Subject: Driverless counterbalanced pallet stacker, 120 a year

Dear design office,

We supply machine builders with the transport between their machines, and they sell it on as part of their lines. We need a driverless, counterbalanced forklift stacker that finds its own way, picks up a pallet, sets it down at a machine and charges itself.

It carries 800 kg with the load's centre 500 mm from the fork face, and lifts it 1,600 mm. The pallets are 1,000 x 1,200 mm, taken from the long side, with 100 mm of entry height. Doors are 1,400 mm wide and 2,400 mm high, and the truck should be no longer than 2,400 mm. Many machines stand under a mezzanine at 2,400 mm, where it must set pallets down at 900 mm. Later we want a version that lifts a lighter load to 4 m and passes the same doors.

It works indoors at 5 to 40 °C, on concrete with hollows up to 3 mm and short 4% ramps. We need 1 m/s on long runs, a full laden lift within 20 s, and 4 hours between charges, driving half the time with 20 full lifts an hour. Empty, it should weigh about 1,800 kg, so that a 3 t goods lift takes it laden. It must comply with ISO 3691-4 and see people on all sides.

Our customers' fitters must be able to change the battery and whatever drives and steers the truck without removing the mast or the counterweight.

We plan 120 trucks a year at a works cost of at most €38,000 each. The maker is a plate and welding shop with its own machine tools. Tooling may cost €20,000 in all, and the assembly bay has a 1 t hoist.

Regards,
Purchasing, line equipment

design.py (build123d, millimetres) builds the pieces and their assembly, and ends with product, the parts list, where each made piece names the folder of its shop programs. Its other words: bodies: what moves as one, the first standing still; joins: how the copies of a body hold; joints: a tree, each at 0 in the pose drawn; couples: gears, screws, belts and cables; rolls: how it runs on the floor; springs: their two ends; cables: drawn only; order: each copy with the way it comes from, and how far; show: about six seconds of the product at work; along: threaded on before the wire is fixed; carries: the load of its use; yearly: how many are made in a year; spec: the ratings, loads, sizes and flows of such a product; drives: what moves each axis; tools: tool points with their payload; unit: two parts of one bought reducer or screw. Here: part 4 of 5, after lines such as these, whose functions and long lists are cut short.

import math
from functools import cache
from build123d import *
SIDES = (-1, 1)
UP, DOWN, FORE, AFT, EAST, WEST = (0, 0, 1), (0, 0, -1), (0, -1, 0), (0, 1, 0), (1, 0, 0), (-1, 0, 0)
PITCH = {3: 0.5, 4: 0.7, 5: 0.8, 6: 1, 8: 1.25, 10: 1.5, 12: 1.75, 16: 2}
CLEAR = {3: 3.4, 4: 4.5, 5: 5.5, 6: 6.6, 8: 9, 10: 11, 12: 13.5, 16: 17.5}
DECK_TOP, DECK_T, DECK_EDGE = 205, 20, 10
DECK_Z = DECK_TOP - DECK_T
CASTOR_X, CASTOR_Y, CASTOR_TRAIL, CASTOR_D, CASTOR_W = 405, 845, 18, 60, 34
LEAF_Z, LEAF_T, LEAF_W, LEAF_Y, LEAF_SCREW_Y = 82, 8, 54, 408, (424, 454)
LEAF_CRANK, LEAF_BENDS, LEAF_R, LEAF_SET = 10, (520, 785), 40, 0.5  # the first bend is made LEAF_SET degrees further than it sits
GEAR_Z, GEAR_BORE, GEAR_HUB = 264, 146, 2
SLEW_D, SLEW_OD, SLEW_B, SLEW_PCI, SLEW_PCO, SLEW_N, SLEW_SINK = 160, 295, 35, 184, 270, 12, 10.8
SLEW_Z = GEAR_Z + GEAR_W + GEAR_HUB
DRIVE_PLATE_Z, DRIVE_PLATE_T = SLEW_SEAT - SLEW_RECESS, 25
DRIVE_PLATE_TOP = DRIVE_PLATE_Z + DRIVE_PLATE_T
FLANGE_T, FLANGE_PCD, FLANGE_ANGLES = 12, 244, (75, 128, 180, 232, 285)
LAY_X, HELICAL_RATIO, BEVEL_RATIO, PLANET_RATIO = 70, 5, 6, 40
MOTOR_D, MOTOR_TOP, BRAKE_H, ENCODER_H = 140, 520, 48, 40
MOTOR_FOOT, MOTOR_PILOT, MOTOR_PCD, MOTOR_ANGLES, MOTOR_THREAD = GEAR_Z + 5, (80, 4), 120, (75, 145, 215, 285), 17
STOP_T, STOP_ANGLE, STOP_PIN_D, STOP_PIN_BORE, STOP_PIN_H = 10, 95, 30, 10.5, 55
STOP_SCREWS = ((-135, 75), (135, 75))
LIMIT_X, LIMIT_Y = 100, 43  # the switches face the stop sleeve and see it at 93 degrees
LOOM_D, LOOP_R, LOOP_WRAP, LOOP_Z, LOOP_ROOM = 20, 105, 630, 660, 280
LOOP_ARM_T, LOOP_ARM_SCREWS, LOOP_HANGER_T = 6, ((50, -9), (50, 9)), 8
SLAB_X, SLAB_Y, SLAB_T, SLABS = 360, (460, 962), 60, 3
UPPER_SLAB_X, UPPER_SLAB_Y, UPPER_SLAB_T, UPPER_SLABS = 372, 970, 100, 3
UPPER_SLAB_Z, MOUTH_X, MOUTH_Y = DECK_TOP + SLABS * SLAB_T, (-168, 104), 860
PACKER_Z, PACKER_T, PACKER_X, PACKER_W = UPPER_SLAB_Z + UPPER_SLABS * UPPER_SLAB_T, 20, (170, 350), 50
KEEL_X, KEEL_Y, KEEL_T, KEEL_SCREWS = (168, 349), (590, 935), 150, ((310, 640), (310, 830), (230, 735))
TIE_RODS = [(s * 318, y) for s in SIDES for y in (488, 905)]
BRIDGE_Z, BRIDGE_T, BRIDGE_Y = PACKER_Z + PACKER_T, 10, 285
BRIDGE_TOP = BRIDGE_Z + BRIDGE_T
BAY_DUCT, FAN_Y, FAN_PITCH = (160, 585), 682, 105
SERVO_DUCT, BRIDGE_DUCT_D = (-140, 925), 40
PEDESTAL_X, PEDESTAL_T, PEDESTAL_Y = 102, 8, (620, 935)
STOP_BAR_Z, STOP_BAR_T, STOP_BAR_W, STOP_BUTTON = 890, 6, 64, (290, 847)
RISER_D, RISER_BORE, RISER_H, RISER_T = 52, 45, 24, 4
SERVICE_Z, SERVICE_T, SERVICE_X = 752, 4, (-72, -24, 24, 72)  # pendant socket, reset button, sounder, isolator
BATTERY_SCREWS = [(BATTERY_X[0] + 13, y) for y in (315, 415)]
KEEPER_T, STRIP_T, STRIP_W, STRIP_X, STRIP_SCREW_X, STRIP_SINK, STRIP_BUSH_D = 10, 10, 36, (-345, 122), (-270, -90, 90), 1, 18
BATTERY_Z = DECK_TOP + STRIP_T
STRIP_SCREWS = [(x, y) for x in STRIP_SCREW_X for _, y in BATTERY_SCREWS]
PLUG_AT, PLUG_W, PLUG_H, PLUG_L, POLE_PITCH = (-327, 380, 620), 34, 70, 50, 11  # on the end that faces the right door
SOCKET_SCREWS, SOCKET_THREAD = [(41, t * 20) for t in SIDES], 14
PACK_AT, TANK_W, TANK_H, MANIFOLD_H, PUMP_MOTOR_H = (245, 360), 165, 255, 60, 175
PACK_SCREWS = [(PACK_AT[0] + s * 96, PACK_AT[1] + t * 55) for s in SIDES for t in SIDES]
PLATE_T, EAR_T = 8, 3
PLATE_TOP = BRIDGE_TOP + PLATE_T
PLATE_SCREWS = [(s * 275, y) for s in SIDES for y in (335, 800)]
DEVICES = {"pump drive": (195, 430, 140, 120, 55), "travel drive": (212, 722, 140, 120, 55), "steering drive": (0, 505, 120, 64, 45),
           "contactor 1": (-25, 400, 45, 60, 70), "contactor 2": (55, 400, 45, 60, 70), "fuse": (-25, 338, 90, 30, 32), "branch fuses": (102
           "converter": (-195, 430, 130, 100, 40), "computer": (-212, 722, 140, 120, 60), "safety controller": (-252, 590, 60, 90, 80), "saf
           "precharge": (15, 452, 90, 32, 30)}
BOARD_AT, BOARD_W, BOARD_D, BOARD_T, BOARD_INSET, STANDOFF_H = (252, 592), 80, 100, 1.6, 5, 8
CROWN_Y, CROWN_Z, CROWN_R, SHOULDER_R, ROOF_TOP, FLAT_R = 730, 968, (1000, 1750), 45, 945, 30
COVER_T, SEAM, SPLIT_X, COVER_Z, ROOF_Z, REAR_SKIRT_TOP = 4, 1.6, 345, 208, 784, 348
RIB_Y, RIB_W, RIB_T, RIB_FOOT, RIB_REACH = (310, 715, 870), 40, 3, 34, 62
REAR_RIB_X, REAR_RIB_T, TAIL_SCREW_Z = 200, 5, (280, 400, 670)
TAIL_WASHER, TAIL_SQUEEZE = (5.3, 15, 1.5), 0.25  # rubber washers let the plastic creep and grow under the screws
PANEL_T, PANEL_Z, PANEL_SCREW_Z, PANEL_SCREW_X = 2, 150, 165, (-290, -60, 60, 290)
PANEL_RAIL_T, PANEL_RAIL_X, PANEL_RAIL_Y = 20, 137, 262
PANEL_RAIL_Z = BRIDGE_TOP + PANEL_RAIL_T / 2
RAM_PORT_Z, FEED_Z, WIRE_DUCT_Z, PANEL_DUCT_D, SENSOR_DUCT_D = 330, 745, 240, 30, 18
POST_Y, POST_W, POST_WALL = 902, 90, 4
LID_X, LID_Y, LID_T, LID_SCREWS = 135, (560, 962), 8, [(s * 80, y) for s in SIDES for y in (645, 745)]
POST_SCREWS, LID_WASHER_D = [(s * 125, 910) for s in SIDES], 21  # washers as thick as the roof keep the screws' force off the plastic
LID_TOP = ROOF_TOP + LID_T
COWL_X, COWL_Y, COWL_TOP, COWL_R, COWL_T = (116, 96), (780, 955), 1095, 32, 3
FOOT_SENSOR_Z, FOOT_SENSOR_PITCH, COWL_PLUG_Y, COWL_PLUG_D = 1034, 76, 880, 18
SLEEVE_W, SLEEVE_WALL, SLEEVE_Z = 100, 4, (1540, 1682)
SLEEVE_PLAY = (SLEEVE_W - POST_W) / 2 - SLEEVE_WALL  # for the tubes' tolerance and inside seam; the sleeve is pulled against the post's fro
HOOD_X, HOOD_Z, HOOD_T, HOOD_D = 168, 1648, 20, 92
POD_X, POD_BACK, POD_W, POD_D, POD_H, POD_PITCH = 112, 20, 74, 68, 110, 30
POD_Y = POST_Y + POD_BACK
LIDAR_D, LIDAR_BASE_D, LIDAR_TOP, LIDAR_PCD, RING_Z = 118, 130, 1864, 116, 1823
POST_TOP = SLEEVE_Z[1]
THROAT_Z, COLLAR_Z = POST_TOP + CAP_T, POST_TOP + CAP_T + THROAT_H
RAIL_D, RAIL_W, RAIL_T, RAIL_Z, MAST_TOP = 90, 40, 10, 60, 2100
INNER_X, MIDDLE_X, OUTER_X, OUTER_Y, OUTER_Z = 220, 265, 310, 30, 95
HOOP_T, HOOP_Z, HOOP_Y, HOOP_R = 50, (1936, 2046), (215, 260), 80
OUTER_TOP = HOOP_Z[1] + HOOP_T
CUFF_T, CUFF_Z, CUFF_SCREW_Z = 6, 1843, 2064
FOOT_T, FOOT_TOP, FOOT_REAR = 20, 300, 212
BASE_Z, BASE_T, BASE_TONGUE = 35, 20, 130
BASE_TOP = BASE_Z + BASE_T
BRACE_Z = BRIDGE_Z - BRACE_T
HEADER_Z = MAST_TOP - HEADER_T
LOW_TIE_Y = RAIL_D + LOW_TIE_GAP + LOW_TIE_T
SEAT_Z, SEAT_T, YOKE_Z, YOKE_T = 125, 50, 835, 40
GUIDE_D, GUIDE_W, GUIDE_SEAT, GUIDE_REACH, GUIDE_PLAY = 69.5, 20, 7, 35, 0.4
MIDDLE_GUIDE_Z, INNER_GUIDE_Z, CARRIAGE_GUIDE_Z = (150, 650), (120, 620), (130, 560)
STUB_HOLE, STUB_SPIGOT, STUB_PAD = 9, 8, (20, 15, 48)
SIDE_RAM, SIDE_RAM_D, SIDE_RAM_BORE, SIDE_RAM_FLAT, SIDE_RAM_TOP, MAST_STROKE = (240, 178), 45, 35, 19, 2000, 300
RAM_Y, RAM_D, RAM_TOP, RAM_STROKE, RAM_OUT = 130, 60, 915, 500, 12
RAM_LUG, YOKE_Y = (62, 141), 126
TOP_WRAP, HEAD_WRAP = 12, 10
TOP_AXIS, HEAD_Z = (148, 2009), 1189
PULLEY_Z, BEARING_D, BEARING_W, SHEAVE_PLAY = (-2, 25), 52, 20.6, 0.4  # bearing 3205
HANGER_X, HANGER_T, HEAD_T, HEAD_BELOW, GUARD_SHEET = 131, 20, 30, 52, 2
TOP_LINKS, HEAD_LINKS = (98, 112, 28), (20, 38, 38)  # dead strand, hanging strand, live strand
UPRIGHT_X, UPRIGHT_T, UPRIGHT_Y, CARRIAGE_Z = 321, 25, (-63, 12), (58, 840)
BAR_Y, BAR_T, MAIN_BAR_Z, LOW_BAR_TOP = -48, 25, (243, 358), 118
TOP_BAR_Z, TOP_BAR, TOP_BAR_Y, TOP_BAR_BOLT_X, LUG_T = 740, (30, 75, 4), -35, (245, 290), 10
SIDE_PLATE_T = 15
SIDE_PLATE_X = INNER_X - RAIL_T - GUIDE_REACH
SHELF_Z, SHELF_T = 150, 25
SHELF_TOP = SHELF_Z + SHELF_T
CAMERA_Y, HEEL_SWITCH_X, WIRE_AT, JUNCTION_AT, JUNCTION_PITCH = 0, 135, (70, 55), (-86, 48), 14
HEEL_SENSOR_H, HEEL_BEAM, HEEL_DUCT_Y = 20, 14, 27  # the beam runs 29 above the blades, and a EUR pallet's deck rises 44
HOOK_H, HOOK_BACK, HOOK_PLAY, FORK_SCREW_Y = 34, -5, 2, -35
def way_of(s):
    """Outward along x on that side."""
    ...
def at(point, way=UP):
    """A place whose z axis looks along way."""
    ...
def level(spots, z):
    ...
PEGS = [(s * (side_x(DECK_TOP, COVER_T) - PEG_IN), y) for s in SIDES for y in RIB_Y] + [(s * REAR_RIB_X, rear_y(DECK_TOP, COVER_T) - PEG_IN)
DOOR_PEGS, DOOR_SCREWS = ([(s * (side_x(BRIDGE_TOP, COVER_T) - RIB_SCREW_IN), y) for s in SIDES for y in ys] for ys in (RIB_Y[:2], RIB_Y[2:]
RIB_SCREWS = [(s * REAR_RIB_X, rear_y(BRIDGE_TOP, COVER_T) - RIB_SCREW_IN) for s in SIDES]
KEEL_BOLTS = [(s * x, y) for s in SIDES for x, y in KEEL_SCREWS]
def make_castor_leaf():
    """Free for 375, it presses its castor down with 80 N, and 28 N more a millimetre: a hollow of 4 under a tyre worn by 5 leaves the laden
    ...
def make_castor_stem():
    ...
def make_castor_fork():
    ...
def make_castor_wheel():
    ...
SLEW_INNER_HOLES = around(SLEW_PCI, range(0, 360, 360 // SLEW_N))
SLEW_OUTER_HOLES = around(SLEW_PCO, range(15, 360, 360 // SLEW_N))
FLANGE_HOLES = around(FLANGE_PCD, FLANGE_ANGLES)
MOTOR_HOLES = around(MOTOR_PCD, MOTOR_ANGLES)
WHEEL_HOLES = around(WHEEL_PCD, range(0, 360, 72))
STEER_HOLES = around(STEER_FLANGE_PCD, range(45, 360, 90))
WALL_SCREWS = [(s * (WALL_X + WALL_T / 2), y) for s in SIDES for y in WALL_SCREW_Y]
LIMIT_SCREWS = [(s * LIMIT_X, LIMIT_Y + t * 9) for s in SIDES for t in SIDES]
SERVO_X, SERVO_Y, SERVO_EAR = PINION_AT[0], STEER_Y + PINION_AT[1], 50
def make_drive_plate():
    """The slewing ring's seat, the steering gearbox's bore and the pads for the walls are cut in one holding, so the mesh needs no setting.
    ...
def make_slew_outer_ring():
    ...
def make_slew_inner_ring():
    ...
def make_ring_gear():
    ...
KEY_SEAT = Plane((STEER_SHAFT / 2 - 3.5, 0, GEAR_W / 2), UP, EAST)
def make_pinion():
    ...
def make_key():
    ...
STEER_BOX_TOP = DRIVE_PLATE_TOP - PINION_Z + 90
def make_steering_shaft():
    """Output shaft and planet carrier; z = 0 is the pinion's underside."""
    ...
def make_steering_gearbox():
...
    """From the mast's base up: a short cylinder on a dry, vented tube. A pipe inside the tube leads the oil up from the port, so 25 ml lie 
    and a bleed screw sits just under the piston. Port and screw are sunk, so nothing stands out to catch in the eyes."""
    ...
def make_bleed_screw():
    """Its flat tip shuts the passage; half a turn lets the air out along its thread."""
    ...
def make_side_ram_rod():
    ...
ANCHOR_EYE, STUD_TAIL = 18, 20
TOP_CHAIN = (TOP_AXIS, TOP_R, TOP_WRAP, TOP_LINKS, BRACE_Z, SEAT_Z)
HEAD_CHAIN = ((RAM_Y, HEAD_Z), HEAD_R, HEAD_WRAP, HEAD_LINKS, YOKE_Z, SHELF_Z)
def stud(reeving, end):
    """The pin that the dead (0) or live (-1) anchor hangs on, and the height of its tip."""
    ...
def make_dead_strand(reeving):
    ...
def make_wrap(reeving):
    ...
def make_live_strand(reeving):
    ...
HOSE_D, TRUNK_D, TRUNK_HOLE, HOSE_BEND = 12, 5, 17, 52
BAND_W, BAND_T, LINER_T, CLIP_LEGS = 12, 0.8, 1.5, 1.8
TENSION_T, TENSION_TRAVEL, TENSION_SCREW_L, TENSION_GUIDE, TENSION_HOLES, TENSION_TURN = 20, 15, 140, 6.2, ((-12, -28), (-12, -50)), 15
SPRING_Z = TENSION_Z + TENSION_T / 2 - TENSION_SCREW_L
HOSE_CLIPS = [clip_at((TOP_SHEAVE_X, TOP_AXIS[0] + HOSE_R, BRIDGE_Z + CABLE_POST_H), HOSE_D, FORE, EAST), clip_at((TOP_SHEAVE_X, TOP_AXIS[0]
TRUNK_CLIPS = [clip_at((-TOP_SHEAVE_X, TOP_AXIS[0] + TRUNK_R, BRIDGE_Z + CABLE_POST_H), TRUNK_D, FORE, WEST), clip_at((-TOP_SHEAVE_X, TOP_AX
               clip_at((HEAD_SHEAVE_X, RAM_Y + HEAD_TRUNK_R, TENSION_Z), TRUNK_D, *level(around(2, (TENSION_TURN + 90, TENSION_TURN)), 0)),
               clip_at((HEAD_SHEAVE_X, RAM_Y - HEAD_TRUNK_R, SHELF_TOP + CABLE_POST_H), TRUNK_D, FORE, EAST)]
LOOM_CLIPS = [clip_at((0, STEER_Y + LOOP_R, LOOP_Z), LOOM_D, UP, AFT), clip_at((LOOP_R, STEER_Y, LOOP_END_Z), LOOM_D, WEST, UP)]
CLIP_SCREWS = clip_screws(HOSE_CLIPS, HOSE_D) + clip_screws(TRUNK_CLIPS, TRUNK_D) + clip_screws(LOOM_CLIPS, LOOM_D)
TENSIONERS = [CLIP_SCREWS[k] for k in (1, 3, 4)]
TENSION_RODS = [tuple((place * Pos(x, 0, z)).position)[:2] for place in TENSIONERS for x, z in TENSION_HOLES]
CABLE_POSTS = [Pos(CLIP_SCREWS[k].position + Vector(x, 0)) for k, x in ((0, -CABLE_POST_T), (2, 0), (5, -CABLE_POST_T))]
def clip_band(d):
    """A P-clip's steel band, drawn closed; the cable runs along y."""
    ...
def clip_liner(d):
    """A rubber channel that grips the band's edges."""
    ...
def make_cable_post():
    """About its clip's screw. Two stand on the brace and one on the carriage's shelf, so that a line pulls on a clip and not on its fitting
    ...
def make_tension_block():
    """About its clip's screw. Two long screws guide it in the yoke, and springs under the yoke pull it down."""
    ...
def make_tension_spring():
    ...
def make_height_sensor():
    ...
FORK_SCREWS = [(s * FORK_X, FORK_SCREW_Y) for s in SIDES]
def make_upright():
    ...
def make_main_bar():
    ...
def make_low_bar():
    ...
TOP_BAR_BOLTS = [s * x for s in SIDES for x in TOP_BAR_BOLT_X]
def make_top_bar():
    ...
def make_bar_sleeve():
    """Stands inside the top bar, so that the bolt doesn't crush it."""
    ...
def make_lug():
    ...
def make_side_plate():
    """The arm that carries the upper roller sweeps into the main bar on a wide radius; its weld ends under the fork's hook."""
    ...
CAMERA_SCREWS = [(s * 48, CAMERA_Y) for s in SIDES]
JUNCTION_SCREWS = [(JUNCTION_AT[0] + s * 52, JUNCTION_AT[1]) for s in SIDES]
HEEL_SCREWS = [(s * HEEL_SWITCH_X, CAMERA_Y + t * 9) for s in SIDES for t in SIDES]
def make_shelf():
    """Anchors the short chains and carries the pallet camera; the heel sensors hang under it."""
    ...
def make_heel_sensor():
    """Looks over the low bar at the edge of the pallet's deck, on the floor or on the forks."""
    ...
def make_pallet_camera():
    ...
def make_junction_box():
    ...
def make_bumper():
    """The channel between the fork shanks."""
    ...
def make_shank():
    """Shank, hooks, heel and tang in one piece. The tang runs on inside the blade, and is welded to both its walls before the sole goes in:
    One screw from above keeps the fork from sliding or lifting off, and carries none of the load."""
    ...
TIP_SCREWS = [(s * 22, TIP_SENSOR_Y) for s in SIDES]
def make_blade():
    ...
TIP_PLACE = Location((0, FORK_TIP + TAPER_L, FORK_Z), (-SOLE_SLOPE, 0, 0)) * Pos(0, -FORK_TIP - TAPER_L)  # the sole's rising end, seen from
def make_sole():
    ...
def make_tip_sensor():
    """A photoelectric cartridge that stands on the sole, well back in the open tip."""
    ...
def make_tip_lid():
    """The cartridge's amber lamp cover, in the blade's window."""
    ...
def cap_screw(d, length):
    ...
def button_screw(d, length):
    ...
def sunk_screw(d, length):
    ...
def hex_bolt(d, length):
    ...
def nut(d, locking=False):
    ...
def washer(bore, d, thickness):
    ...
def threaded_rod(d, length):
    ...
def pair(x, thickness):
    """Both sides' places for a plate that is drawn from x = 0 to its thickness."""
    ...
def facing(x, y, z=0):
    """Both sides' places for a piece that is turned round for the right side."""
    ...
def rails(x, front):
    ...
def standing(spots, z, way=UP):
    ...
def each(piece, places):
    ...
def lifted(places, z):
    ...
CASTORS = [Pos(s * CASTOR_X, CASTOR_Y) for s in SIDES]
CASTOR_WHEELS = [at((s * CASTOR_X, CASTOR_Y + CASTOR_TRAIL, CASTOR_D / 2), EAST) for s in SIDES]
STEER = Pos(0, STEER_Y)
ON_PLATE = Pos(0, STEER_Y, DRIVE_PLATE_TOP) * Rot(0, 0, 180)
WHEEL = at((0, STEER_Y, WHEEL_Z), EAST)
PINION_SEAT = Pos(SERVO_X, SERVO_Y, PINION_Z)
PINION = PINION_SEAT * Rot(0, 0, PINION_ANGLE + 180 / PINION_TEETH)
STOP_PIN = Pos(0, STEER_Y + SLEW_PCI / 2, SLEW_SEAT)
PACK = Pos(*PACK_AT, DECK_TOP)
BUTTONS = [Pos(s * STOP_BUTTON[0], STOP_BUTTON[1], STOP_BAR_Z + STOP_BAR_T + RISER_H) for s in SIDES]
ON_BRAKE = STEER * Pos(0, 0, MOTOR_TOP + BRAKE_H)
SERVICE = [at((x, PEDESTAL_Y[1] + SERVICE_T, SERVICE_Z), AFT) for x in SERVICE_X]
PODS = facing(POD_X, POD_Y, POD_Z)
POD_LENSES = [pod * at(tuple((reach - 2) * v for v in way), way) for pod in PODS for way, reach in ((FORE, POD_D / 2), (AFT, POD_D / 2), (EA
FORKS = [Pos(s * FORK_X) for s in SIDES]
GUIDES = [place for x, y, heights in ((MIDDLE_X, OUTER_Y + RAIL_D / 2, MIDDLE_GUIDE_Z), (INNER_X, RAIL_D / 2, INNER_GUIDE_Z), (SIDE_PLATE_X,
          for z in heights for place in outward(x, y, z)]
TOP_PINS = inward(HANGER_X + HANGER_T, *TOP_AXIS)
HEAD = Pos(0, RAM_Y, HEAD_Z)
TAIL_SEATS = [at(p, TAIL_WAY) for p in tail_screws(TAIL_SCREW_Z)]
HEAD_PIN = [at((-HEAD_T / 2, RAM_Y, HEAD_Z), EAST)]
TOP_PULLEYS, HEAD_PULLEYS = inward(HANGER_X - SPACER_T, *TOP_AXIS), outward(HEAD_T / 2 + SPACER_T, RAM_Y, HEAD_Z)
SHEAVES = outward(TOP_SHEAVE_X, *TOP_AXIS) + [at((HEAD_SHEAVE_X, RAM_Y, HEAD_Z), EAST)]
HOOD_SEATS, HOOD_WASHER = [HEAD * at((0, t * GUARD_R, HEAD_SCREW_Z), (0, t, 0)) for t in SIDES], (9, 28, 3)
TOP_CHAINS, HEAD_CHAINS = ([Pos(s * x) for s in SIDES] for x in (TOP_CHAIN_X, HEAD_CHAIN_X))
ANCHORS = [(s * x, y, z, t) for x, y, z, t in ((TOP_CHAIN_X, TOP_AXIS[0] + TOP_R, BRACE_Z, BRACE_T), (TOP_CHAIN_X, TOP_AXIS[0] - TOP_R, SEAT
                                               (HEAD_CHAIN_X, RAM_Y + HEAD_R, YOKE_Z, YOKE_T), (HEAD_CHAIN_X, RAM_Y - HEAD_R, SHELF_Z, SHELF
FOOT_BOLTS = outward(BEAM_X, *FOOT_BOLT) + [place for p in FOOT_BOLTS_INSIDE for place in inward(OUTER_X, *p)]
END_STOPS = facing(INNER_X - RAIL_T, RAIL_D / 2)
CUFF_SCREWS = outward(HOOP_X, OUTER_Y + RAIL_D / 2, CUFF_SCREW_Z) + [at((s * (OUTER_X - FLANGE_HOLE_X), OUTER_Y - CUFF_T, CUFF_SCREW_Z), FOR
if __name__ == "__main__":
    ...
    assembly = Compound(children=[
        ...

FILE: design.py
        *each(make_castor_leaf(), [Pos(s * CASTOR_X, 0, LEAF_Z) for s in SIDES]),  # Castor leaf
        *each(cap_screw(10, 30), standing([(s * CASTOR_X, y) for s in SIDES for y in LEAF_SCREW_Y], LEAF_Z + LEAF_CRANK, DOWN)),  # Leaf screw
        *each(make_castor_stem(), CASTORS),  # Castor stem
        *each(make_castor_fork(), CASTORS),  # Castor fork
        *each(make_castor_wheel(), CASTOR_WHEELS),  # Castor wheel
        *each(nut(12, True), lifted(CASTORS, LEAF_Z + LEAF_T)),  # Castor nut

        STEER * Pos(0, 0, DRIVE_PLATE_Z) * make_drive_plate(),  # Drive plate-1
        *each(cap_screw(12, 45), standing(WALL_SCREWS, DRIVE_PLATE_TOP)),  # Drive plate screw
        STEER * Pos(0, 0, SLEW_Z) * make_slew_outer_ring(),  # Slewing outer ring-1
        STEER * Pos(0, 0, SLEW_Z) * make_slew_inner_ring(),  # Slewing inner ring-1
        *each(cap_screw(10, 45), [STEER * p for p in standing(SLEW_OUTER_HOLES, SLEW_Z + SLEW_SINK, DOWN)]),  # Slewing screw
        STEER * Pos(0, 0, GEAR_Z) * make_ring_gear(),  # Ring gear-1
        *each(sunk_screw(10, 45), [STEER * p for p in standing(SLEW_INNER_HOLES, GEAR_Z, DOWN)]),  # Gear screw
        STEER * make_drive_gearbox(),  # Drive gearbox-1
        STEER * Pos(LAY_X) * make_layshaft(),  # Layshaft-1
        WHEEL * make_wheel_shaft(),  # Wheel shaft-1
        STEER * make_motor_stator(),  # Drive stator-1
        STEER * make_motor_rotor(),  # Drive rotor-1
        STEER * Pos(0, 0, MOTOR_TOP) * make_brake(),  # Brake-1
        STEER * Pos(0, 0, MOTOR_TOP) * make_brake_disc(),  # Brake disc-1
        ON_BRAKE * make_encoder(),  # Wheel encoder-1
        ON_BRAKE * make_loop_arm(),  # Loop arm-1
        *each(cap_screw(5, 16), [ON_BRAKE * p for p in standing(LOOP_ARM_SCREWS, LOOP_ARM_T)]),  # Loop arm screw
        *each(cap_screw(10, 30), [STEER * p for p in standing(FLANGE_HOLES, GEAR_Z - FLANGE_T, DOWN)]),  # Gearbox screw
        *each(cap_screw(8, 30), [STEER * p for p in standing(MOTOR_HOLES, GEAR_Z - FLANGE_T, DOWN)]),  # Motor screw
        WHEEL * make_wheel_centre(),  # Wheel centre-1
        WHEEL * make_wheel_tyre(),  # Wheel tyre-1
        *each(cap_screw(12, 30), [WHEEL * p for p in standing(WHEEL_HOLES, 10, DOWN)]),  # Wheel screw
        PINION_SEAT * make_steering_gearbox(),  # Steering gearbox-1
        PINION * make_steering_shaft(),  # Steering shaft-1
        PINION_SEAT * Pos(0, 0, STEER_BOX_TOP) * make_steering_stator(),  # Steering stator-1
        PINION_SEAT * Pos(0, 0, STEER_BOX_TOP) * make_steering_rotor(),  # Steering rotor-1
        *each(cap_screw(6, 20), [Pos(SERVO_X, SERVO_Y) * p for p in standing(STEER_HOLES, DRIVE_PLATE_TOP + 10)]),  # Steering screw
        PINION * Location(KEY_SEAT) * make_key(),  # Key-1
        PINION * make_pinion(),  # Pinion-1
        PINION * Pos(0, 0, -3) * washer(CLEAR[6], 28, 3),  # End washer-1
        PINION * at((0, 0, -3), DOWN) * cap_screw(6, 16),  # Pinion screw-1
        ON_PLATE * make_steering_stop(),  # Steering stop-1
        *each(cap_screw(8, 25), [ON_PLATE * p for p in standing(STOP_SCREWS, STOP_T)]),  # Stop screw
        STOP_PIN * make_stop_sleeve(),  # Stop sleeve-1
        STOP_PIN * Pos(0, 0, STOP_PIN_H) * cap_screw(10, 70),  # Stop sleeve screw-1
        *each(make_block_sensor(), [ON_PLATE * Pos(s * LIMIT_X, LIMIT_Y, STOP_T) for s in SIDES]),  # Proximity switch
        *each(make_heel_sensor(), [Pos(s * HEEL_SWITCH_X, CAMERA_Y, SHELF_Z) for s in SIDES]),  # Heel sensor
        *each(cap_screw(4, 30), standing(HEEL_SCREWS, SHELF_Z - HEEL_SENSOR_H, DOWN)),  # Heel screw
        *each(cap_screw(4, 20), [ON_PLATE * p for p in standing(LIMIT_SCREWS, STOP_T + 12)] + standing(JUNCTION_SCREWS, SHELF_TOP + 12)),  # Switch screw

        *each(make_slab(), [Pos(0, 0, DECK_TOP + k * SLAB_T) for k in range(SLABS)]),  # Counterweight slab
        *each(make_upper_slab(), [Pos(0, 0, UPPER_SLAB_Z + k * UPPER_SLAB_T) for k in range(UPPER_SLABS)]),  # Upper slab
        *each(make_keel_weight(), [Pos(0, 0, DECK_Z - KEEL_T / 2) * Rot(0, a, 0) for a in (180, 0)]),  # Keel weight
        *each(sunk_screw(12, 50), standing(KEEL_BOLTS, DECK_TOP)),  # Keel screw
        *each(make_bridge_packer(), [facing(0, y, PACKER_Z)[x > 0] for x, y in TIE_RODS]),  # Bridge packer
        *each(threaded_rod(16, 590), standing(TIE_RODS, BRIDGE_TOP + 30)),  # Tie rod
        *each(nut(16, True), standing(TIE_RODS, BRIDGE_TOP) + standing(TIE_RODS, DECK_Z, DOWN)),  # Tie nut
        Pos(0, 0, BRIDGE_Z) * make_bridge(),  # Bridge-1
        *each(grommet(BRIDGE_DUCT_D, BRIDGE_T), standing(BRIDGE_DUCTS, BRIDGE_TOP)),  # Bridge grommet
        Pos(0, LOOM_CLIPS[0].position.Y) * make_loop_hanger(),  # Loop hanger-1
        *each(cap_screw(16, 40), standing(STAY_SCREWS, BRIDGE_TOP)),  # Stay screw
        *each(make_pedestal_leg(), pair(PEDESTAL_X, PEDESTAL_T)),  # Pedestal leg
        Pos(0, 0, PEDESTAL_TOP - PEDESTAL_T) * make_pedestal_top(),  # Pedestal top-1
        Pos(0, 0, STOP_BAR_Z) * make_stop_bar(),  # Stop bar-1
        *each(make_button_riser(), lifted(BUTTONS, -RISER_H)),  # Button riser
        make_service_panel(),  # Service panel-1
        *each(make_panel_rail(), [Pos(0, 0, PANEL_RAIL_Z) * Rot(0, a, 0) for a in (180, 0)]),  # Panel rail
        *each(make_stop_button(), BUTTONS),  # Stop button
        *each(make_stop_contacts(), BUTTONS),  # Stop button contacts
        *each(make_panel_nut(), lifted(BUTTONS, 2 - RISER_T)),  # Stop button nut
        *each(make_stop_head(), BUTTONS),  # Stop button head
        SERVICE[0] * make_pendant_socket(),  # Pendant socket-1
        SERVICE[1] * make_reset_button(),  # Reset button-1
        SERVICE[2] * make_sounder(),  # Sounder-1
        SERVICE[3] * make_isolator(),  # Isolator-1
        *each(make_panel_nut(), lifted(SERVICE, 2 - SERVICE_T)),  # Panel nut
        *each(make_battery_strip(), [Pos(0, y, DECK_TOP) for _, y in BATTERY_SCREWS]),  # Battery strip
        *each(sunk_screw(6, 20), standing(STRIP_SCREWS, BATTERY_Z - STRIP_SINK)),  # Strip screw
        *each(washer(10.5, STRIP_BUSH_D, STRIP_T), standing(BATTERY_SCREWS, DECK_TOP)),  # Strip bush
        Pos(0, 0, BATTERY_Z) * make_battery(),  # Battery-1
        Pos(PLUG_AT) * make_battery_socket(),  # Battery socket-1
        *each(cap_screw(5, 45), [Pos(PLUG_AT) * at((-PLUG_W / 2, y, z), WEST) for y, z in SOCKET_SCREWS]),  # Socket screw
        Pos(PLUG_AT) * make_battery_plug(),  # Battery plug-1
        *each(cap_screw(10, 35), standing(BATTERY_SCREWS, BATTERY_Z + 6)),  # Battery screw
        PACK * make_tank(),  # Oil tank-1
        PACK * Pos(0, 0, TANK_H) * make_manifold(),  # Pump and manifold-1
        PACK * Pos(0, 0, TANK_H + MANIFOLD_H) * make_pump_motor(),  # Pump motor-1
        *each(cap_screw(6, 80), [PACK * p for p in standing(PUMP_SCREWS, TANK_H + MANIFOLD_H + PACK_FLANGE)]),  # Pump screw
        *each(cap_screw(10, 25), standing(PACK_SCREWS, DECK_TOP + 6)),  # Deck screw
        Pos(0, 0, BRIDGE_TOP) * make_electrical_plate(),  # Electrical plate-1
        *each(cap_screw(6, 16), standing(PLATE_SCREWS, PLATE_TOP)),  # Plate screw
        Pos(*DEVICES["pump drive"][:2], PLATE_TOP) * make_device("pump drive"),  # Pump drive-1
        Pos(*DEVICES["travel drive"][:2], PLATE_TOP) * make_device("travel drive"),  # Travel drive-1
        Pos(*DEVICES["steering drive"][:2], PLATE_TOP) * make_device("steering drive"),  # Steering drive-1
        *each(make_device("contactor 1"), [Pos(*DEVICES[name][:2], PLATE_TOP) for name in ("contactor 1", "contactor 2")]),  # Contactor
        Pos(*DEVICES["fuse"][:2], PLATE_TOP) * make_device("fuse"),  # Main fuse-1
        Pos(*DEVICES["branch fuses"][:2], PLATE_TOP) * make_device("branch fuses"),  # Branch fuses-1
        Pos(*DEVICES["converter"][:2], PLATE_TOP) * make_device("converter"),  # Converter-1
        Pos(*DEVICES["computer"][:2], PLATE_TOP) * make_device("computer"),  # Computer-1
        Pos(*DEVICES["safety controller"][:2], PLATE_TOP) * make_device("safety controller"),  # Safety controller-1
        Pos(*DEVICES["safety relay"][:2], PLATE_TOP) * make_device("safety relay"),  # Safety relay-1
        Pos(*DEVICES["precharge"][:2], PLATE_TOP) * make_device("precharge"),  # Precharge unit-1
        *each(cap_screw(5, 10), standing(DEVICE_SCREWS, PLATE_TOP + EAR_T)),  # Device screw
        *each(make_standoff(), standing(STANDOFFS, PLATE_TOP)),  # Standoff
        Pos(*BOARD_AT, PLATE_TOP + STANDOFF_H) * make_board(),  # Output board-1
        *each(cap_screw(3, 6), standing(STANDOFFS, PLATE_TOP + STANDOFF_H + BOARD_T)),  # Board screw
        Pos(0, FAN_Y, BRIDGE_TOP) * make_fan(),  # Fan-1
        *each(cap_screw(4, 35), standing(FAN_SCREWS, BRIDGE_TOP + 25)),  # Fan screw

        make_front_panel(),  # Front panel-1
        *each(button_screw(6, 16), [at((x, PANEL_Y, PANEL_SCREW_Z), FORE) for x in PANEL_SCREW_X] + [at((s * PANEL_RAIL_X, PANEL_Y, PANEL_RAIL_Z), FORE) for s in SIDES]),  # Panel screw
        *each(grommet(PANEL_DUCT_D, PANEL_T), [at((x, PANEL_Y, z), FORE) for x, z in PANEL_DUCTS]),  # Grommet
        make_left_cover(),  # Left cover-1
        make_right_cover(),  # Right cover-1
        make_left_trim(),  # Left trim-1
        make_right_trim(),  # Right trim-1
        make_left_front_skirt(),  # Left front skirt-1
        make_right_front_skirt(),  # Right front skirt-1
        make_left_rear_skirt(),  # Left rear skirt-1
        make_right_rear_skirt(),  # Right rear skirt-1
        *each(make_light_lens(), [Location(side_wall(s, COVER_T / 2)) for s in SIDES]),  # Light lens
        *each(make_light_strip(), [Location(side_wall(s, COVER_T + 3)) for s in SIDES]),  # Light strip
        make_rear_cover(),  # Rear cover-1
        make_tail_skirt(),  # Tail skirt-1
        make_roof(),  # Roof-1
        *each(make_side_rib(), [facing(0, y)[k] for k in (0, 1) for y in RIB_Y]),  # Side rib
        *each(make_rear_rib(), [Pos(s * REAR_RIB_X) * Rot(0, 0, 90) for s in SIDES]),  # Rear rib
        *each(cap_screw(6, 8), standing(PEGS, DECK_TOP) + standing(DOOR_PEGS, BRIDGE_TOP)),  # Cover peg
        *each(button_screw(8, 12), standing(DOOR_SCREWS, BRIDGE_TOP + RIB_T)),  # Door screw
        *each(cap_screw(6, 12), standing(RIB_SCREWS, BRIDGE_TOP + REAR_RIB_T)),  # Rib screw
        *each(washer(*TAIL_WASHER), lifted(TAIL_SEATS, -TAIL_SQUEEZE)),  # Tail washer
        *each(button_screw(5, 12), lifted(TAIL_SEATS, TAIL_WASHER[2] - TAIL_SQUEEZE)),  # Tail screw

        Pos(0, 0, ROOF_TOP) * make_lid(),  # Lid-1
        *each(sunk_screw(8, 20), standing(LID_SCREWS, LID_TOP)),  # Lid screw
        *each(washer(8.4, LID_WASHER_D, COVER_T), standing(LID_SCREWS + POST_SCREWS, PEDESTAL_TOP)),  # Lid washer
        *each(sunk_screw(6, 20), standing(POST_SCREWS, LID_TOP)),  # Post screw
        Pos(0, POST_Y, LID_TOP) * make_post(),  # Post-1
        at((0, POST_Y - POST_W / 2, FOOT_SENSOR_Z), FORE) * grommet(SENSOR_DUCT_D, POST_WALL),  # Post grommet-1
        make_cowl(),  # Cowl-1
        *each(blanking_plug(COWL_PLUG_D, COWL_T), [at(*plug) for plug in COWL_PLUGS]),  # Cowl plug
        Pos(0, COWL_FACE_Y) * make_cowl_end(),  # Cowl face-1
        Pos(0, COWL_Y[1] - COWL_T) * make_cowl_back(),  # Cowl back-1
        Pos(0, COWL_FACE_Y, FOOT_SENSOR_Z) * make_foot_sensor(),  # Foot sensor-1
        Pos(0, COWL_FACE_Y, FOOT_SENSOR_Z) * make_foot_sensor_window(),  # Foot sensor window-1
        *each(button_screw(5, 10), [at((0, COWL_FACE_Y - 4, FOOT_SENSOR_Z + t * FOOT_SENSOR_PITCH / 2), FORE) for t in SIDES]),  # Sensor screw
        Pos(0, POST_Y + SLEEVE_PLAY, SLEEVE_Z[0]) * make_post_sleeve(),  # Post sleeve-1
        *each(make_pod_hood(), facing(0, POD_Y, HOOD_Z)),  # Pod hood
        *each(make_camera_pod(), PODS),  # Camera pod

        *each(make_pod_lens(), POD_LENSES),  # Pod lens
        *each(sunk_screw(5, 30), standing(POD_SCREWS, HOOD_Z + HOOD_T)),  # Pod screw
        Pos(0, POST_Y, POST_TOP) * make_post_cap(),  # Post cap-1
        Pos(0, POST_Y, THROAT_Z) * make_post_neck(),  # Post neck-1
        Pos(0, POST_Y, COLLAR_Z) * make_lidar_collar(),  # Lidar collar-1
        *each(sunk_screw(8, 100), [Pos(0, POST_Y) * p for p in standing(COLLAR_SCREWS, LIDAR_Z)]),  # Collar screw
        Pos(0, POST_Y, LIDAR_Z) * make_lidar(),  # Lidar-1
        Pos(0, POST_Y, RING_Z) * make_lidar_ring(),  # Lidar ring-1
        *each(cap_screw(5, 25), [Pos(0, POST_Y) * p for p in standing(LIDAR_SCREWS, COLLAR_Z, DOWN)]),  # Lidar screw

        *each(make_outer_rail(), rails(OUTER_X, OUTER_Y)),  # Outer rail
        *each(make_mast_foot(), pair(OUTER_X, FOOT_T)),  # Mast foot
        Pos(0, 0, BASE_Z) * make_mast_base(),  # Mast base-1
        Pos(0, 0, BRACE_Z) * make_brace(),  # Brace-1
        Pos(0, 0, HOOP_Z[0]) * make_lower_hoop(),  # Lower hoop-1
        Pos(0, 0, HOOP_Z[1]) * make_upper_hoop(),  # Upper hoop-1
        *each(make_hoop_web(), pair(OUTER_X - RAIL_T - 4, RAIL_T)),  # Hoop web
        Pos(-HOOP_X, OUTER_Y - CUFF_T, CUFF_Z) * make_right_cuff(),  # Right cuff-1
        Pos(HOOP_X, OUTER_Y - CUFF_T, OUTER_TOP) * Rot(0, 180, 0) * make_left_cuff(),  # Left cuff-1
        *each(button_screw(8, 16), CUFF_SCREWS),  # Cuff screw
        *each(make_foot_shim(), pair(OUTER_X + FOOT_T, FOOT_SHIM_T)),  # Foot shim
        *each(washer(17, 30, 3), FOOT_BOLTS),  # Foot washer
        *each(cap_screw(16, 40), lifted(FOOT_BOLTS, 3)),  # Foot bolt
        Pos(*WIRE_AT, BASE_TOP) * make_height_sensor(),  # Height sensor-1
        *each(cap_screw(5, 16), standing(WIRE_SCREWS, BASE_TOP + 4)),  # Height sensor screw
        *each(make_side_ram_barrel(), standing(SIDE_RAMS, BASE_TOP)),  # Side ram barrel
        *each(make_side_ram_rod(), standing(SIDE_RAMS, HEADER_Z)),  # Side ram rod
        *each(make_bleed_screw(), [at((x, y + SIDE_RAM_D / 2 - 1, BLEED_Z), AFT) for x, y in SIDE_RAMS]),  # Bleed screw
        *each(sunk_screw(12, 40), standing(SIDE_RAMS, BASE_Z, DOWN)),  # Side ram screw
        *each(sunk_screw(12, 50), standing(SIDE_RAMS, MAST_TOP)),  # Header screw
        *each(make_middle_rail(), rails(MIDDLE_X, 0)),  # Middle rail
        *each(make_stub_pad(), [place * Pos(0, RAIL_D, z) for z in MIDDLE_GUIDE_Z for place in pair(MIDDLE_X - STUB_PAD[0], STUB_PAD[0])]),  # Stub pad
        Pos(0, 0, HEADER_Z) * make_header(),  # Header-1
        *each(make_hanger(), pair(HANGER_X, HANGER_T)),  # Hanger
        make_low_tie(),  # Low tie-1
        *each(make_tie_packer(), [Pos(s * (MIDDLE_X - FLANGE_HOLE_X)) for s in SIDES]),  # Tie packer
        *each(cap_screw(8, 25), [at((x, LOW_TIE_Y, z), AFT) for x, z in LOW_TIE_SCREWS]),  # Low tie screw
        *each(make_top_pin(), TOP_PINS),  # Top pin
        *each(make_top_pulley(), TOP_PULLEYS),  # Top pulley
        *each(make_head_pulley(), HEAD_PULLEYS),  # Head pulley
        *each(make_pulley_bearing_outer(), TOP_PULLEYS + HEAD_PULLEYS),  # Pulley bearing outer ring
        *each(make_pulley_bearing_inner(), TOP_PULLEYS + HEAD_PULLEYS),  # Pulley bearing inner ring
        *each(make_bore_circlip(), lifted(TOP_PULLEYS + HEAD_PULLEYS, BEARING_W)),  # Bore circlip
        *each(make_sheave(), SHEAVES[:2]),  # Sheave
        SHEAVES[2] * make_head_sheave(),  # Head sheave-1
        *each(make_stub(), GUIDES),  # Stub
        *each(make_guide_hub(), lifted(GUIDES, GUIDE_SEAT)),  # Guide hub
        *each(make_guide_roller(), lifted(GUIDES, GUIDE_SEAT)),  # Guide roller
        *each(make_thrust_button(), lifted(GUIDES, GUIDE_SEAT + GUIDE_W)),  # Thrust button
        *each(make_inner_rail(), rails(INNER_X, 0)),  # Inner rail
        Pos(0, 0, SEAT_Z) * make_ram_seat(),  # Ram seat-1
        Pos(0, 0, YOKE_Z) * make_yoke(),  # Yoke-1
        make_top_tie(),  # Top tie-1
        *each(make_end_stop(), [p * Pos(-20) for p in END_STOPS]),  # End stop
        *each(make_stop_pad(), [p * Pos(-20) for p in END_STOPS]),  # Stop pad
        *each(cap_screw(8, 30), [p * at((-20, y, z), WEST) for p in END_STOPS for y, z in END_STOP_SCREWS]),  # End stop screw
        Pos(0, RAM_Y, SEAT_Z + SEAT_T) * make_ram_barrel(),  # Ram barrel-1
        Pos(0, RAM_Y, HEAD_Z - HEAD_BELOW) * make_ram_rod(),  # Ram rod-1
        at((0, RAM_Y, SEAT_Z), DOWN) * cap_screw(12, 70),  # Ram screw-1
        *each(cap_screw(8, 25), standing([(s * RAM_LUG[0], RAM_LUG[1]) for s in SIDES], YOKE_Z + YOKE_T + 10)),  # Lug screw
        HEAD * make_pulley_head(),  # Pulley head-1
        *each(make_head_pin(), HEAD_PIN),  # Head pin
        HEAD * make_chain_guard(),  # Chain guard-1
        *each(washer(*HOOD_WASHER), HOOD_SEATS),  # Chain guard washer
        *each(button_screw(8, 16), lifted(HOOD_SEATS, HOOD_WASHER[2])),  # Chain guard screw
        *each(make_dead_strand(TOP_CHAIN), TOP_CHAINS),  # Long chain dead end
        *each(make_wrap(TOP_CHAIN), TOP_CHAINS),  # Long chain
        *each(make_live_strand(TOP_CHAIN), TOP_CHAINS),  # Long chain live end
        *each(make_dead_strand(HEAD_CHAIN), HEAD_CHAINS),  # Short chain dead end
        *each(make_wrap(HEAD_CHAIN), HEAD_CHAINS),  # Short chain
        *each(make_live_strand(HEAD_CHAIN), HEAD_CHAINS),  # Short chain live end
        *each(nut(12), [at((x, y, z), DOWN) for x, y, z, t in ANCHORS]),  # Anchor nut
        *each(nut(12), [at((x, y, z + t)) for x, y, z, t in ANCHORS]),  # Lock nut

        *each(make_upright(), pair(UPRIGHT_X, UPRIGHT_T)),  # Upright
        make_main_bar(),  # Main bar-1
        make_low_bar(),  # Low bar-1
        *each(make_side_plate(), pair(SIDE_PLATE_X - SIDE_PLATE_T, SIDE_PLATE_T)),  # Side plate
        Pos(0, 0, SHELF_Z) * make_shelf(),  # Shelf-1
        make_bumper(),  # Bumper-1
        *each(make_lug(), facing(0, TOP_BAR_Y, TOP_BAR_Z - LUG_T)),  # Lug
        Pos(0, TOP_BAR_Y, TOP_BAR_Z + TOP_BAR[1] / 2) * make_top_bar(),  # Top bar-1
        *each(make_bar_sleeve(), standing([(x, TOP_BAR_Y) for x in TOP_BAR_BOLTS], TOP_BAR_Z + TOP_BAR[1] / 2)),  # Bar sleeve
        *each(hex_bolt(10, 100), standing([(x, TOP_BAR_Y) for x in TOP_BAR_BOLTS], TOP_BAR_Z + TOP_BAR[1])),  # Top bar bolt
        *each(nut(10, True), standing([(x, TOP_BAR_Y) for x in TOP_BAR_BOLTS], TOP_BAR_Z - LUG_T, DOWN)),  # Top bar nut
        *each(make_cable_post(), CABLE_POSTS),  # Cable post
        *each(make_tension_block(), TENSIONERS),  # Tension block
        *each(cap_screw(6, TENSION_SCREW_L), standing(TENSION_RODS, SPRING_Z, DOWN)),  # Tension screw
        *each(make_tension_spring(), standing(TENSION_RODS, SPRING_Z)),  # Tension spring
        *each(clip_band(HOSE_D), HOSE_CLIPS),  # Hose clip
        *each(clip_liner(HOSE_D), HOSE_CLIPS),  # Hose clip liner
        *each(clip_band(TRUNK_D), TRUNK_CLIPS),  # Trunk clip
        *each(clip_liner(TRUNK_D), TRUNK_CLIPS),  # Trunk clip liner
        *each(clip_band(LOOM_D), LOOM_CLIPS),  # Loom clip
        *each(clip_liner(LOOM_D), LOOM_CLIPS),  # Loom clip liner
        *each(cap_screw(5, 10), lifted(CLIP_SCREWS, CLIP_LEGS)),  # Clip screw
        Pos(0, CAMERA_Y, SHELF_TOP) * make_pallet_camera(),  # Pallet camera-1
        Pos(0, 0, SHELF_TOP) * make_junction_box(),  # Junction box-1
        *each(cap_screw(5, 12), standing(CAMERA_SCREWS, SHELF_TOP + 4)),  # Camera screw
        *each(make_shank(), FORKS),  # Fork shank
        *each(make_blade(), FORKS),  # Fork blade
        *each(make_sole(), FORKS),  # Fork sole
        *each(cap_screw(12, 55), standing(FORK_SCREWS, MAIN_BAR_Z[1] + HOOK_H)),  # Fork screw
        *each(make_tip_sensor(), FORKS),  # Tip sensor
        *each(make_tip_lid(), FORKS),  # Tip lid
        *each(sunk_screw(5, 16), [fork * TIP_PLACE * at((x, y, 0), DOWN) for fork in FORKS for x, y in TIP_SCREWS]),  # Tip screw
    ])


# ---------------------------------------------------------------- product

PAINT, BLUE, CHARCOAL, BLACK = "#35373b paint", "#2b7be4 plastic", "#44464a plastic", "#1d1e20 plastic"
S235, S355 = "mild steel S235", "structural steel S355"


def made(material, finish, *names):
    return {name: {"folder": name.lower().replace(" ", "_"), "material": material, "finish": finish} for name in names}


def unit(name, material, finish, grams, threads=()):
    return {"bought": name, "material": material, "finish": finish, "grams": grams, **({"threads": list(threads)} if threads else {})}


def thread(d, start, way, length, male=False, pitch=None):
    return {"male": male, "d": d, "pitch": pitch or PITCH[d], "from": list(start), "to": [p + length * w for p, w in zip(start, way)]}


def anchor_thread(reeving, end):
    (y, z), tip = stud(reeving, end)
    return [thread(12, (0, y, tip), UP, z - ANCHOR_EYE - tip, True)]


def n(name, *numbers):
    """Copies by number; one number alone is a count."""
    return [f"{name}-{k}" for k in (range(1, numbers[0] + 1) if len(numbers) == 1 else numbers)]


def one(*names):
    return [f"{name}-1" for name in names]


def joined(how, first, *others):
    return [[first, other, how] for other in others]


def pairwise(how, firsts, seconds):
    return [[a, b, how] for a, b in zip(firsts, seconds)]


def put(copies, way=UP, travel=60):
    return {"put": [copies] if isinstance(copies, str) else copies, "from": list(way), "travel": travel}


def steer(copies, *moves):
    """Copies that come in by several straight moves, given from their place outward."""
    return {"put": copies, "path": [list(move) for move in moves]}


def sideways(copies, travel=60, outside=True):
    """Copies that alternate between the right and the left side, each from its own side."""
    return [put(copies[k::2], way_of(s if outside else -s), travel) for k, s in enumerate(SIDES)]


def group(name, *steps):
    return {"group": name, "steps": [{"put": steps[0]}, *steps[1:]]}


def hinge(name, on, place, **more):
    plane = Plane(place)
    return {"name": name, "type": "hinge", "on": on, "moves": name, "at": tuple(plane.origin), "axis": tuple(plane.z_dir), **more}


def slide(name, on, y, z, low, high, x=0):
    return {"name": name, "type": "slide", "on": on, "moves": name, "at": (x, y, z), "axis": UP, "range": [low, high]}


DRIVE_UNIT = "AGV drive unit: 48 V 1.5 kW servo motor with 16 N m brake and two-output safety encoder on a 30:1 helical-bevel gearbox"
STEERING_UNIT = "48 V 400 W servo motor with two-output absolute safety encoder on a 40:1 planetary gearbox"
SLEWING = "bolted crossed roller bearing 160 x 295 x 35, static 173 kN"
WHEEL_UNIT = "polyurethane drive wheel 230 x 75, 5 holes on 90, 1,400 kg"
LOAD_ROLLER = "polyurethane load roller 85 x 75 with two 6205 bearings, 750 kg"
CASTOR = "low swivel castor 60 x 34, M12 stem, 150 kg"
GUIDE = "mast guide bearing 25 x 69.5 x 20, sealed, 18 kN"
PULLEY_BEARING = "double-row ball bearing 3205-2RS, 25 x 52 x 20.6"
RAM = f"single-acting hydraulic lift cylinder 50/30 x {RAM_STROKE} with burst valve, 210 bar"
SIDE_RAM_UNIT = f"single-acting hydraulic lift cylinder {SIDE_RAM_BORE}/22 x {MAST_STROKE} on a dry standpipe, with burst valve and bleed screw, 210 bar"
POWER_PACK = ("hydraulic power unit 48 V 2.2 kW motor, 2.5 cc gear pump, 6 l tank, check and 130 bar relief valves, "
              "24 V blocking valve in series with a pressure-compensated proportional lowering valve, two-channel pressure sensor")
LONG_CHAIN, SHORT_CHAIN = (f"leaf chain LH0834, {sum(links) + wrap} pitches, with two M12 anchors, 33 kN" for links, wrap in ((TOP_LINKS, TOP_WRAP), (HEAD_LINKS, HEAD_WRAP)))
SCANNER = "safety laser scanner 24 V 4 W, 275 degrees, PL d"
LIDAR = "3D navigation lidar 24 V 8 W with status ring"
POD = "three-lens depth camera 24 V 4 W"
FOOT_SENSOR = "obstacle depth sensor 24 V 3 W"
TIP_SENSOR = "fork tip photoelectric sensor 24 V 1 W with amber lamp"
STOP_BUTTON_UNIT = "low-profile emergency stop button 22 mm, 40 mm head and collar, twist release, 2 NC"
CHARGING = "two-pole charging contact unit 60 V 60 A"
BATTERY = "LiFePO4 traction battery 48 V 100 Ah in a steel case with a pull handle, a keyed 160 A socket and an inner 200 A fuse, with protection board and thermistor"
HOSE_CLIP, TRUNK_CLIP = (f"P-clip {d} mm, band 12 wide, rubber-lined steel, M5" for d in (HOSE_D, TRUNK_D))
LOOM_CLIP = f"cushioned clamp DIN 3016-1, {LOOM_D} x {BAND_W}, M5"
PANEL_THREAD = [thread(NECK_D, (0, 0, -NECK_L), UP, NECK_L - 0.5, True, 1.5)]
PANEL_NUT_THREAD = [thread(NECK_D, (0, 0, -2), DOWN, PANEL_NUT_H, pitch=1.5)]
ALU, STEEL = "aluminium 6061-T6", "steel C45"

# Screws are of class 8.8, those of the mast's feet and stays 10.9. Where no lock nut holds them they are set with a medium thread-locking patch, as is the ram's rod in its head
SCREWS = {"ISO4762 M3x6": ["Board screw"], "ISO4762 M4x20": ["Switch screw"], "ISO4762 M4x30": ["Heel screw"], "ISO4762 M4x35": ["Fan screw"], "ISO4762 M5x10": ["Device screw", "Clip screw"], "ISO4762 M5x12": ["Camera screw"],
          "ISO4762 M5x16": ["Height sensor screw", "Loop arm screw"], "ISO4762 M5x25": ["Lidar screw"], "ISO4762 M5x45": ["Scanner screw", "Socket screw"], "ISO4762 M6x8": ["Cover peg"], "ISO4762 M6x12": ["Rib screw"],
          "ISO4762 M6x16": ["Pinion screw", "Plate screw"], "ISO4762 M6x20": ["Charging screw", "Steering screw"], "ISO4762 M6x80": ["Pump screw"], "ISO4762 M6x140": ["Tension screw"],
          "ISO4762 M8x25": ["Stop screw", "Lug screw", "Low tie screw"],
          "ISO4762 M8x30": ["End stop screw", "Motor screw"], "ISO4762 M10x25": ["Deck screw"], "ISO4762 M10x30": ["Leaf screw", "Gearbox screw"], "ISO4762 M10x35": ["Battery screw"],
          "ISO4762 M10x45": ["Guard screw", "Slewing screw"], "ISO4762 M10x70": ["Stop sleeve screw"], "ISO4762 M12x30": ["Wheel screw"],
          "ISO4762 M12x45": ["Drive plate screw"], "ISO4762 M12x55": ["Fork screw"], "ISO4762 M12x70": ["Ram screw"], "ISO4762 M16x40": ["Foot bolt", "Stay screw"],
          "ISO7380 M5x10": ["Sensor screw"], "ISO7380 M5x12": ["Tail screw"], "ISO7380 M6x16": ["Panel screw"], "ISO7380 M8x12": ["Door screw"], "ISO7380 M8x16": ["Chain guard screw", "Cuff screw"],
          "ISO10642 M5x16": ["Tip screw"], "ISO10642 M5x30": ["Pod screw"], "ISO10642 M6x20": ["Post screw", "Strip screw"], "ISO10642 M8x20": ["Lid screw"], "ISO10642 M8x100": ["Collar screw"],
          "ISO10642 M10x45": ["Gear screw", "Nose screw"],
          "ISO10642 M12x40": ["Side ram screw"], "ISO10642 M12x50": ["Header screw", "Keel screw"], "ISO4017 M10x100": ["Top bar bolt"], "ROD M16x590": ["Tie rod"], "ISO7089 M16": ["Foot washer"],
          "ISO7040 M10": ["Top bar nut"], "ISO7040 M12": ["Castor nut"], "ISO4032 M12": ["Anchor nut", "Lock nut"], "ISO7040 M16": ["Tie nut"]}

PIECES = {
    **made(S355, PAINT, "Deck", "Beam", "Cross member", "Mast cheek", "Leaf block", "Drive wall", "Drive plate", "Outer rail", "Middle rail", "Inner rail", "Mast foot", "Mast base", "Brace",
           "Lower hoop", "Upper hoop", "Hoop web", "Header", "Hanger", "Low tie", "Ram seat", "Yoke", "Top tie", "End stop", "Pulley head", "Upright", "Main bar", "Low bar", "Side plate",
           "Shelf", "Lug", "Fork shank", "Fork blade", "Fork sole", "Bridge", "Leaf stop", "Tail plate", "Stub pad", "Button riser"),
    **made(S235, PAINT, "Left skin", "Right skin", "Rear skin", "Front guard", "Rear guard", "Counterweight slab", "Pedestal leg", "Pedestal top", "Stop bar", "Service panel", "Steering stop",
           "Panel rail", "Battery keeper", "Cable post", "Upper slab", "Keel weight", "Loop hanger", "Loop arm", "Tension block",
           "Lid", "Post", "Cowl", "Cowl face", "Cowl back", "Post sleeve", "Pod hood", "Post cap", "Left cuff", "Right cuff", "Chain guard", "Bumper", "Top bar"),
    **made(S235, "#222326 paint", "Front panel"),
    **made(S235, "zinc steel", "Side rib", "Rear rib", "Bridge packer", "Tie packer"),
    **made(S235, "steel", "Foot shim", "Bar sleeve"),
    **made(S355, "steel", "Stub"),
    **made("alloy steel 42CrMo4", "blackened steel", "Axle", "Top pin", "Head pin", "Ring gear", "Pinion"),
    **made(STEEL, "blackened steel", "Top pulley", "Head pulley", "Spacer", "Stop sleeve"),
    **made("spring steel", "black paint", "Castor leaf"),
    **made("spring steel", "zinc steel", "Tension spring"),
    **made("phosphor bronze", "phosphor bronze", "Thrust button"),
    **made("acetal (POM)", BLACK, "Sheave", "Head sheave", "Battery strip"),
    **made("aluminium 5052-H32", "aluminium", "Electrical plate"),
    **made(ALU, "#2a2b2e paint", "Lidar collar"),
    **made(ALU, PAINT, "Post neck"),
    **made("rubber NBR", "black rubber", "Stop pad"),
    **made("ABS", CHARCOAL, "Left cover", "Right cover", "Roof", "Left front skirt", "Right front skirt", "Left rear skirt", "Right rear skirt", "Tail skirt"),
    **made("ABS", BLUE, "Left trim", "Right trim", "Rear cover"),
    **made("acrylic", "#eaf4ff plastic", "Light lens"),
    **made("FR4", "green", "Output board"),
    **{name: {"bought": size, "finish": "blackened steel"} for size, names in SCREWS.items() for name in names},
    "Circlip": {**unit("shaft circlip DIN 471 25 x 1.2, groove 23.9 x 1.3", "spring steel", "blackened spring steel", 1.8), "flexible": True},
    "Bore circlip": {**unit("bore circlip DIN 472 52 x 2, groove 55 x 2.15", "spring steel", "blackened spring steel", 8.8), "flexible": True},
    "Shim": unit("shim ring 25 x 35 x 1, steel, DIN 988", STEEL, "steel", 3.7),
    "Lid washer": unit("thick washer DIN 7349 M8, 8.4 x 21 x 4", S235, "zinc steel", 9),
    "Strip bush": unit("spacer bush 10.5 x 18 x 10, steel", S235, "zinc steel", 13),
    "Cowl plug": unit("rubber blanking plug for an 18 mm hole in 3 mm sheet", "rubber EPDM", "black rubber", 1.3),
    "Tail washer": unit("rubber washer 5.3 x 15 x 1.5", "rubber EPDM", "black rubber", 0.3),
    "Hose clip": unit(HOSE_CLIP, S235, "zinc steel", 5.9),
    "Hose clip liner": {**unit(HOSE_CLIP, "rubber", "black rubber", 1.3), "flexible": True},
    "Trunk clip": unit(TRUNK_CLIP, S235, "zinc steel", 4.2),
    "Trunk clip liner": {**unit(TRUNK_CLIP, "rubber", "black rubber", 0.6), "flexible": True},
    "Loom clip": unit(LOOM_CLIP, S235, "zinc steel", 7.7),
    "Loom clip liner": {**unit(LOOM_CLIP, "rubber", "black rubber", 2.1), "flexible": True},
    "Chain guard washer": unit("large washer ISO 7094 M8, 9 x 28 x 3", S235, "blackened steel", 13),
    "Key": unit("parallel key DIN6885 A 6 x 6 x 22, steel C45", STEEL, "steel", 5),
    "End washer": unit("end washer 6.6 x 28 x 3, steel", S235, "zinc steel", 14),
    "Standoff": unit("male-female hexagon standoff M3 x 8 + 6, 5.5 across flats, brass", "brass C360", "brass", 1.7, [thread(3, (0, 0, -0.75), DOWN, 5.25, True), thread(3, (0, 0, STANDOFF_H), DOWN, 6)]),
    "Grommet": unit("rubber grommet for a 30 mm hole in 2 mm sheet, bore 25", "rubber EPDM", "black rubber", 3.5),
    "Bridge grommet": unit("rubber grommet for a 40 mm hole in 10 mm plate, bore 35", "rubber EPDM", "black rubber", 6),
    "Post grommet": unit("rubber grommet for an 18 mm hole in a 4 mm wall, bore 13", "rubber EPDM", "black rubber", 2),
    "Load roller": unit(LOAD_ROLLER, "polyurethane on steel", "#262626 rubber", 1100),
    "Load roller hub": unit(LOAD_ROLLER, "bearing steel", "steel", 350),
    "Castor stem": unit(CASTOR, S235, "blackened steel", 150, [thread(12, (0, 0, LEAF_Z), UP, 25, True)]),
    "Castor fork": unit(CASTOR, S235, "blackened steel", 230),
    "Castor wheel": unit(CASTOR, "polyurethane on steel", "#262626 rubber", 260),
    "Scanner": unit(SCANNER, ALU, BLACK, 480),
    "Scanner window": unit(SCANNER, "PC", "#14707c plastic", 20),
    "Charging block": unit(CHARGING, "PA6-GF30", BLACK, 165),
    "Charging pad": unit(CHARGING, "copper", "copper", 105),
    "Slewing outer ring": unit(SLEWING, "bearing steel", "ground steel", 6546),
    "Slewing inner ring": unit(SLEWING, "bearing steel", "ground steel", 4854, [thread(10, p, UP, SLEW_B) for p in level(SLEW_INNER_HOLES, 0)]),
    "Drive gearbox": unit(DRIVE_UNIT, "ductile iron", "#4a5560 paint", 14000),
    "Layshaft": unit(DRIVE_UNIT, "case-hardening steel 16MnCr5", "steel", 1800),
    "Wheel shaft": unit(DRIVE_UNIT, "case-hardening steel 16MnCr5", "steel", 4500, [thread(12, p, UP, 19.9) for p in level(WHEEL_HOLES, 22)]),
    "Drive stator": unit(DRIVE_UNIT, ALU, "aluminium", 10500, [thread(8, p, UP, MOTOR_THREAD) for p in level(MOTOR_HOLES, MOTOR_FOOT)]),
    "Drive rotor": unit(DRIVE_UNIT, STEEL, "steel", 5500),
    "Brake": unit(DRIVE_UNIT, S235, "zinc steel", 2350, [thread(5, p, DOWN, 12) for p in level(LOOP_ARM_SCREWS, BRAKE_H)]),
    "Brake disc": unit(DRIVE_UNIT, ALU, BLACK, 255),
    "Wheel encoder": unit(DRIVE_UNIT, ALU, "yellow paint", 280),
    "Wheel centre": unit(WHEEL_UNIT, "ductile iron", "grey paint", 4800),
    "Wheel tyre": unit(WHEEL_UNIT, "polyurethane", "#8a4a1c rubber", 1200),
    "Steering gearbox": unit(STEERING_UNIT, ALU, "aluminium", 1500),
    "Steering shaft": unit(STEERING_UNIT, STEEL, "steel", 1500, [thread(6, (0, 0, 0.5), UP, 16)]),
    "Steering stator": unit(STEERING_UNIT, ALU, BLACK, 1100),
    "Steering rotor": unit(STEERING_UNIT, STEEL, "steel", 450),
    "Proximity switch": unit("inductive proximity switch 24 V, PNP, 8 mm range", "PBT-GF30", BLACK, 20),
    "Heel sensor": unit("diffuse photoelectric sensor 24 V, PNP, range set from 30 to 150 mm", "PBT-GF30", BLACK, 28),
    "Stop button": unit(STOP_BUTTON_UNIT, "pa6", "yellow plastic", 14, PANEL_THREAD),
    "Stop button contacts": unit(STOP_BUTTON_UNIT, "pa6", "grey plastic", 28),
    "Stop button nut": unit(STOP_BUTTON_UNIT, "pa6", "grey plastic", 4, PANEL_NUT_THREAD),
    "Stop button head": unit(STOP_BUTTON_UNIT, "pa6", "#e0281e plastic", 14),
    "Isolator": unit("battery isolator switch 48 V 150 A with removable key, 22 mm", "pa6", "red plastic", 110, PANEL_THREAD),
    "Pendant socket": unit("service pendant socket, 12 poles, 22 mm", "brass C360", "nickel", 40, PANEL_THREAD),
    "Reset button": unit("push button 22 mm, 24 V, 1 NO", "pa6", "#2b7be4 plastic", 22, PANEL_THREAD),
    "Sounder": unit("panel sounder 22 mm, 24 V 1 W, 95 dB", "pa6", BLACK, 22, PANEL_THREAD),
    "Panel nut": unit("knurled fixing ring M22 x 1.5", "pa6", "grey plastic", 2, PANEL_NUT_THREAD),
    "Battery": unit(BATTERY, S235, "#20508c paint", 75000, [thread(5, p, EAST, SOCKET_THREAD) for p in SOCKET_HOLES]),
    "Battery socket": unit(BATTERY, "PC", "grey plastic", 180),
    "Battery plug": unit("battery plug 160 A, keyed for 48 V, with two charge contacts, pilot contacts, latches and a handle", "PC", "grey plastic", 380),
    "Oil tank": unit(POWER_PACK, S235, "#c9c6b8 paint", 9500, [thread(6, p, DOWN, TANK_FLANGE - 2) for p in level(PUMP_SCREWS, TANK_H)]),  # with 4.5 l of oil
    "Pump and manifold": unit(POWER_PACK, ALU, "aluminium", 4200),
    "Pump motor": unit(POWER_PACK, S235, "black paint", 8800),
    "Pump drive": unit("AC motor controller 48 V 120 A with a current-controlled valve output of 2 A, CAN, safe torque off", ALU, BLACK, 1300),
    "Travel drive": unit("servo drive 48 V 100 A, CAN, safe torque off", ALU, BLACK, 1300),
    "Steering drive": unit("servo drive 48 V 30 A, CAN, safe torque off", ALU, BLACK, 480),
    "Contactor": unit("DC contactor 48 V 150 A, 24 V coil, mirror contact", "PA6-GF30", "grey plastic", 420),
    "Precharge unit": unit("precharge unit 48 V: 10 ohm 100 W resistor, 10 A fuse, 24 V relay with mirror contact", ALU, "aluminium", 190),
    "Main fuse": unit("fuse 150 A 80 V in its holder", "PA6-GF30", BLACK, 120),
    "Branch fuses": unit("two-way fuse holder 80 V, with fuses of 40 A and 15 A", "PA6-GF30", BLACK, 110),
    "Converter": unit("DC converter 48 V to 24 V, 300 W", ALU, "aluminium", 750),
    "Computer": unit("fanless navigation computer 24 V 35 W with Wi-Fi, CAN and Ethernet", ALU, "grey paint", 1400),
    "Safety controller": unit("two-channel safety controller 24 V 6 W with speed and position monitoring, PL e", "PC", "yellow plastic", 420),
    "Safety relay": unit("two-channel safety relay 24 V 2 W, two force-guided 6 A contacts in series, feedback loop, PL e", "PC", "yellow plastic", 220),
    "Fan": unit("fan 120 x 25, 24 V 4 W", "PBT-GF30", BLACK, 140),
    "Light strip": unit("LED strip 24 V 5 W in a flat profile", ALU, "white plastic", 90),
    "Foot sensor": unit(FOOT_SENSOR, ALU, BLACK, 320),
    "Foot sensor window": unit(FOOT_SENSOR, "PC", "#17454c plastic", 6),
    "Camera pod": unit(POD, ALU, "#2a2b2e paint", 620, [thread(5, (0, t * POD_PITCH / 2, POD_H / 2), DOWN, 14) for t in SIDES]),
    "Pod lens": unit(POD, "glass", "#0b0c10 plastic", 4),
    "Lidar": unit(LIDAR, ALU, "#15171c paint", 1100, [thread(5, p, UP, 12) for p in level(LIDAR_SCREWS, 0)]),
    "Lidar ring": unit(LIDAR, "PC", "#22b4ff plastic", 20),
    "Height sensor": unit("safety draw-wire encoder 2 m, 24 V, two channels, PL d", ALU, BLACK, 380),
    "Junction box": unit("sensor hub 24 V with a single-pair Ethernet uplink, six sockets", "PBT-GF30", BLACK, 55),
    "Pallet camera": unit("pallet depth camera 24 V 4 W", ALU, BLACK, 220),
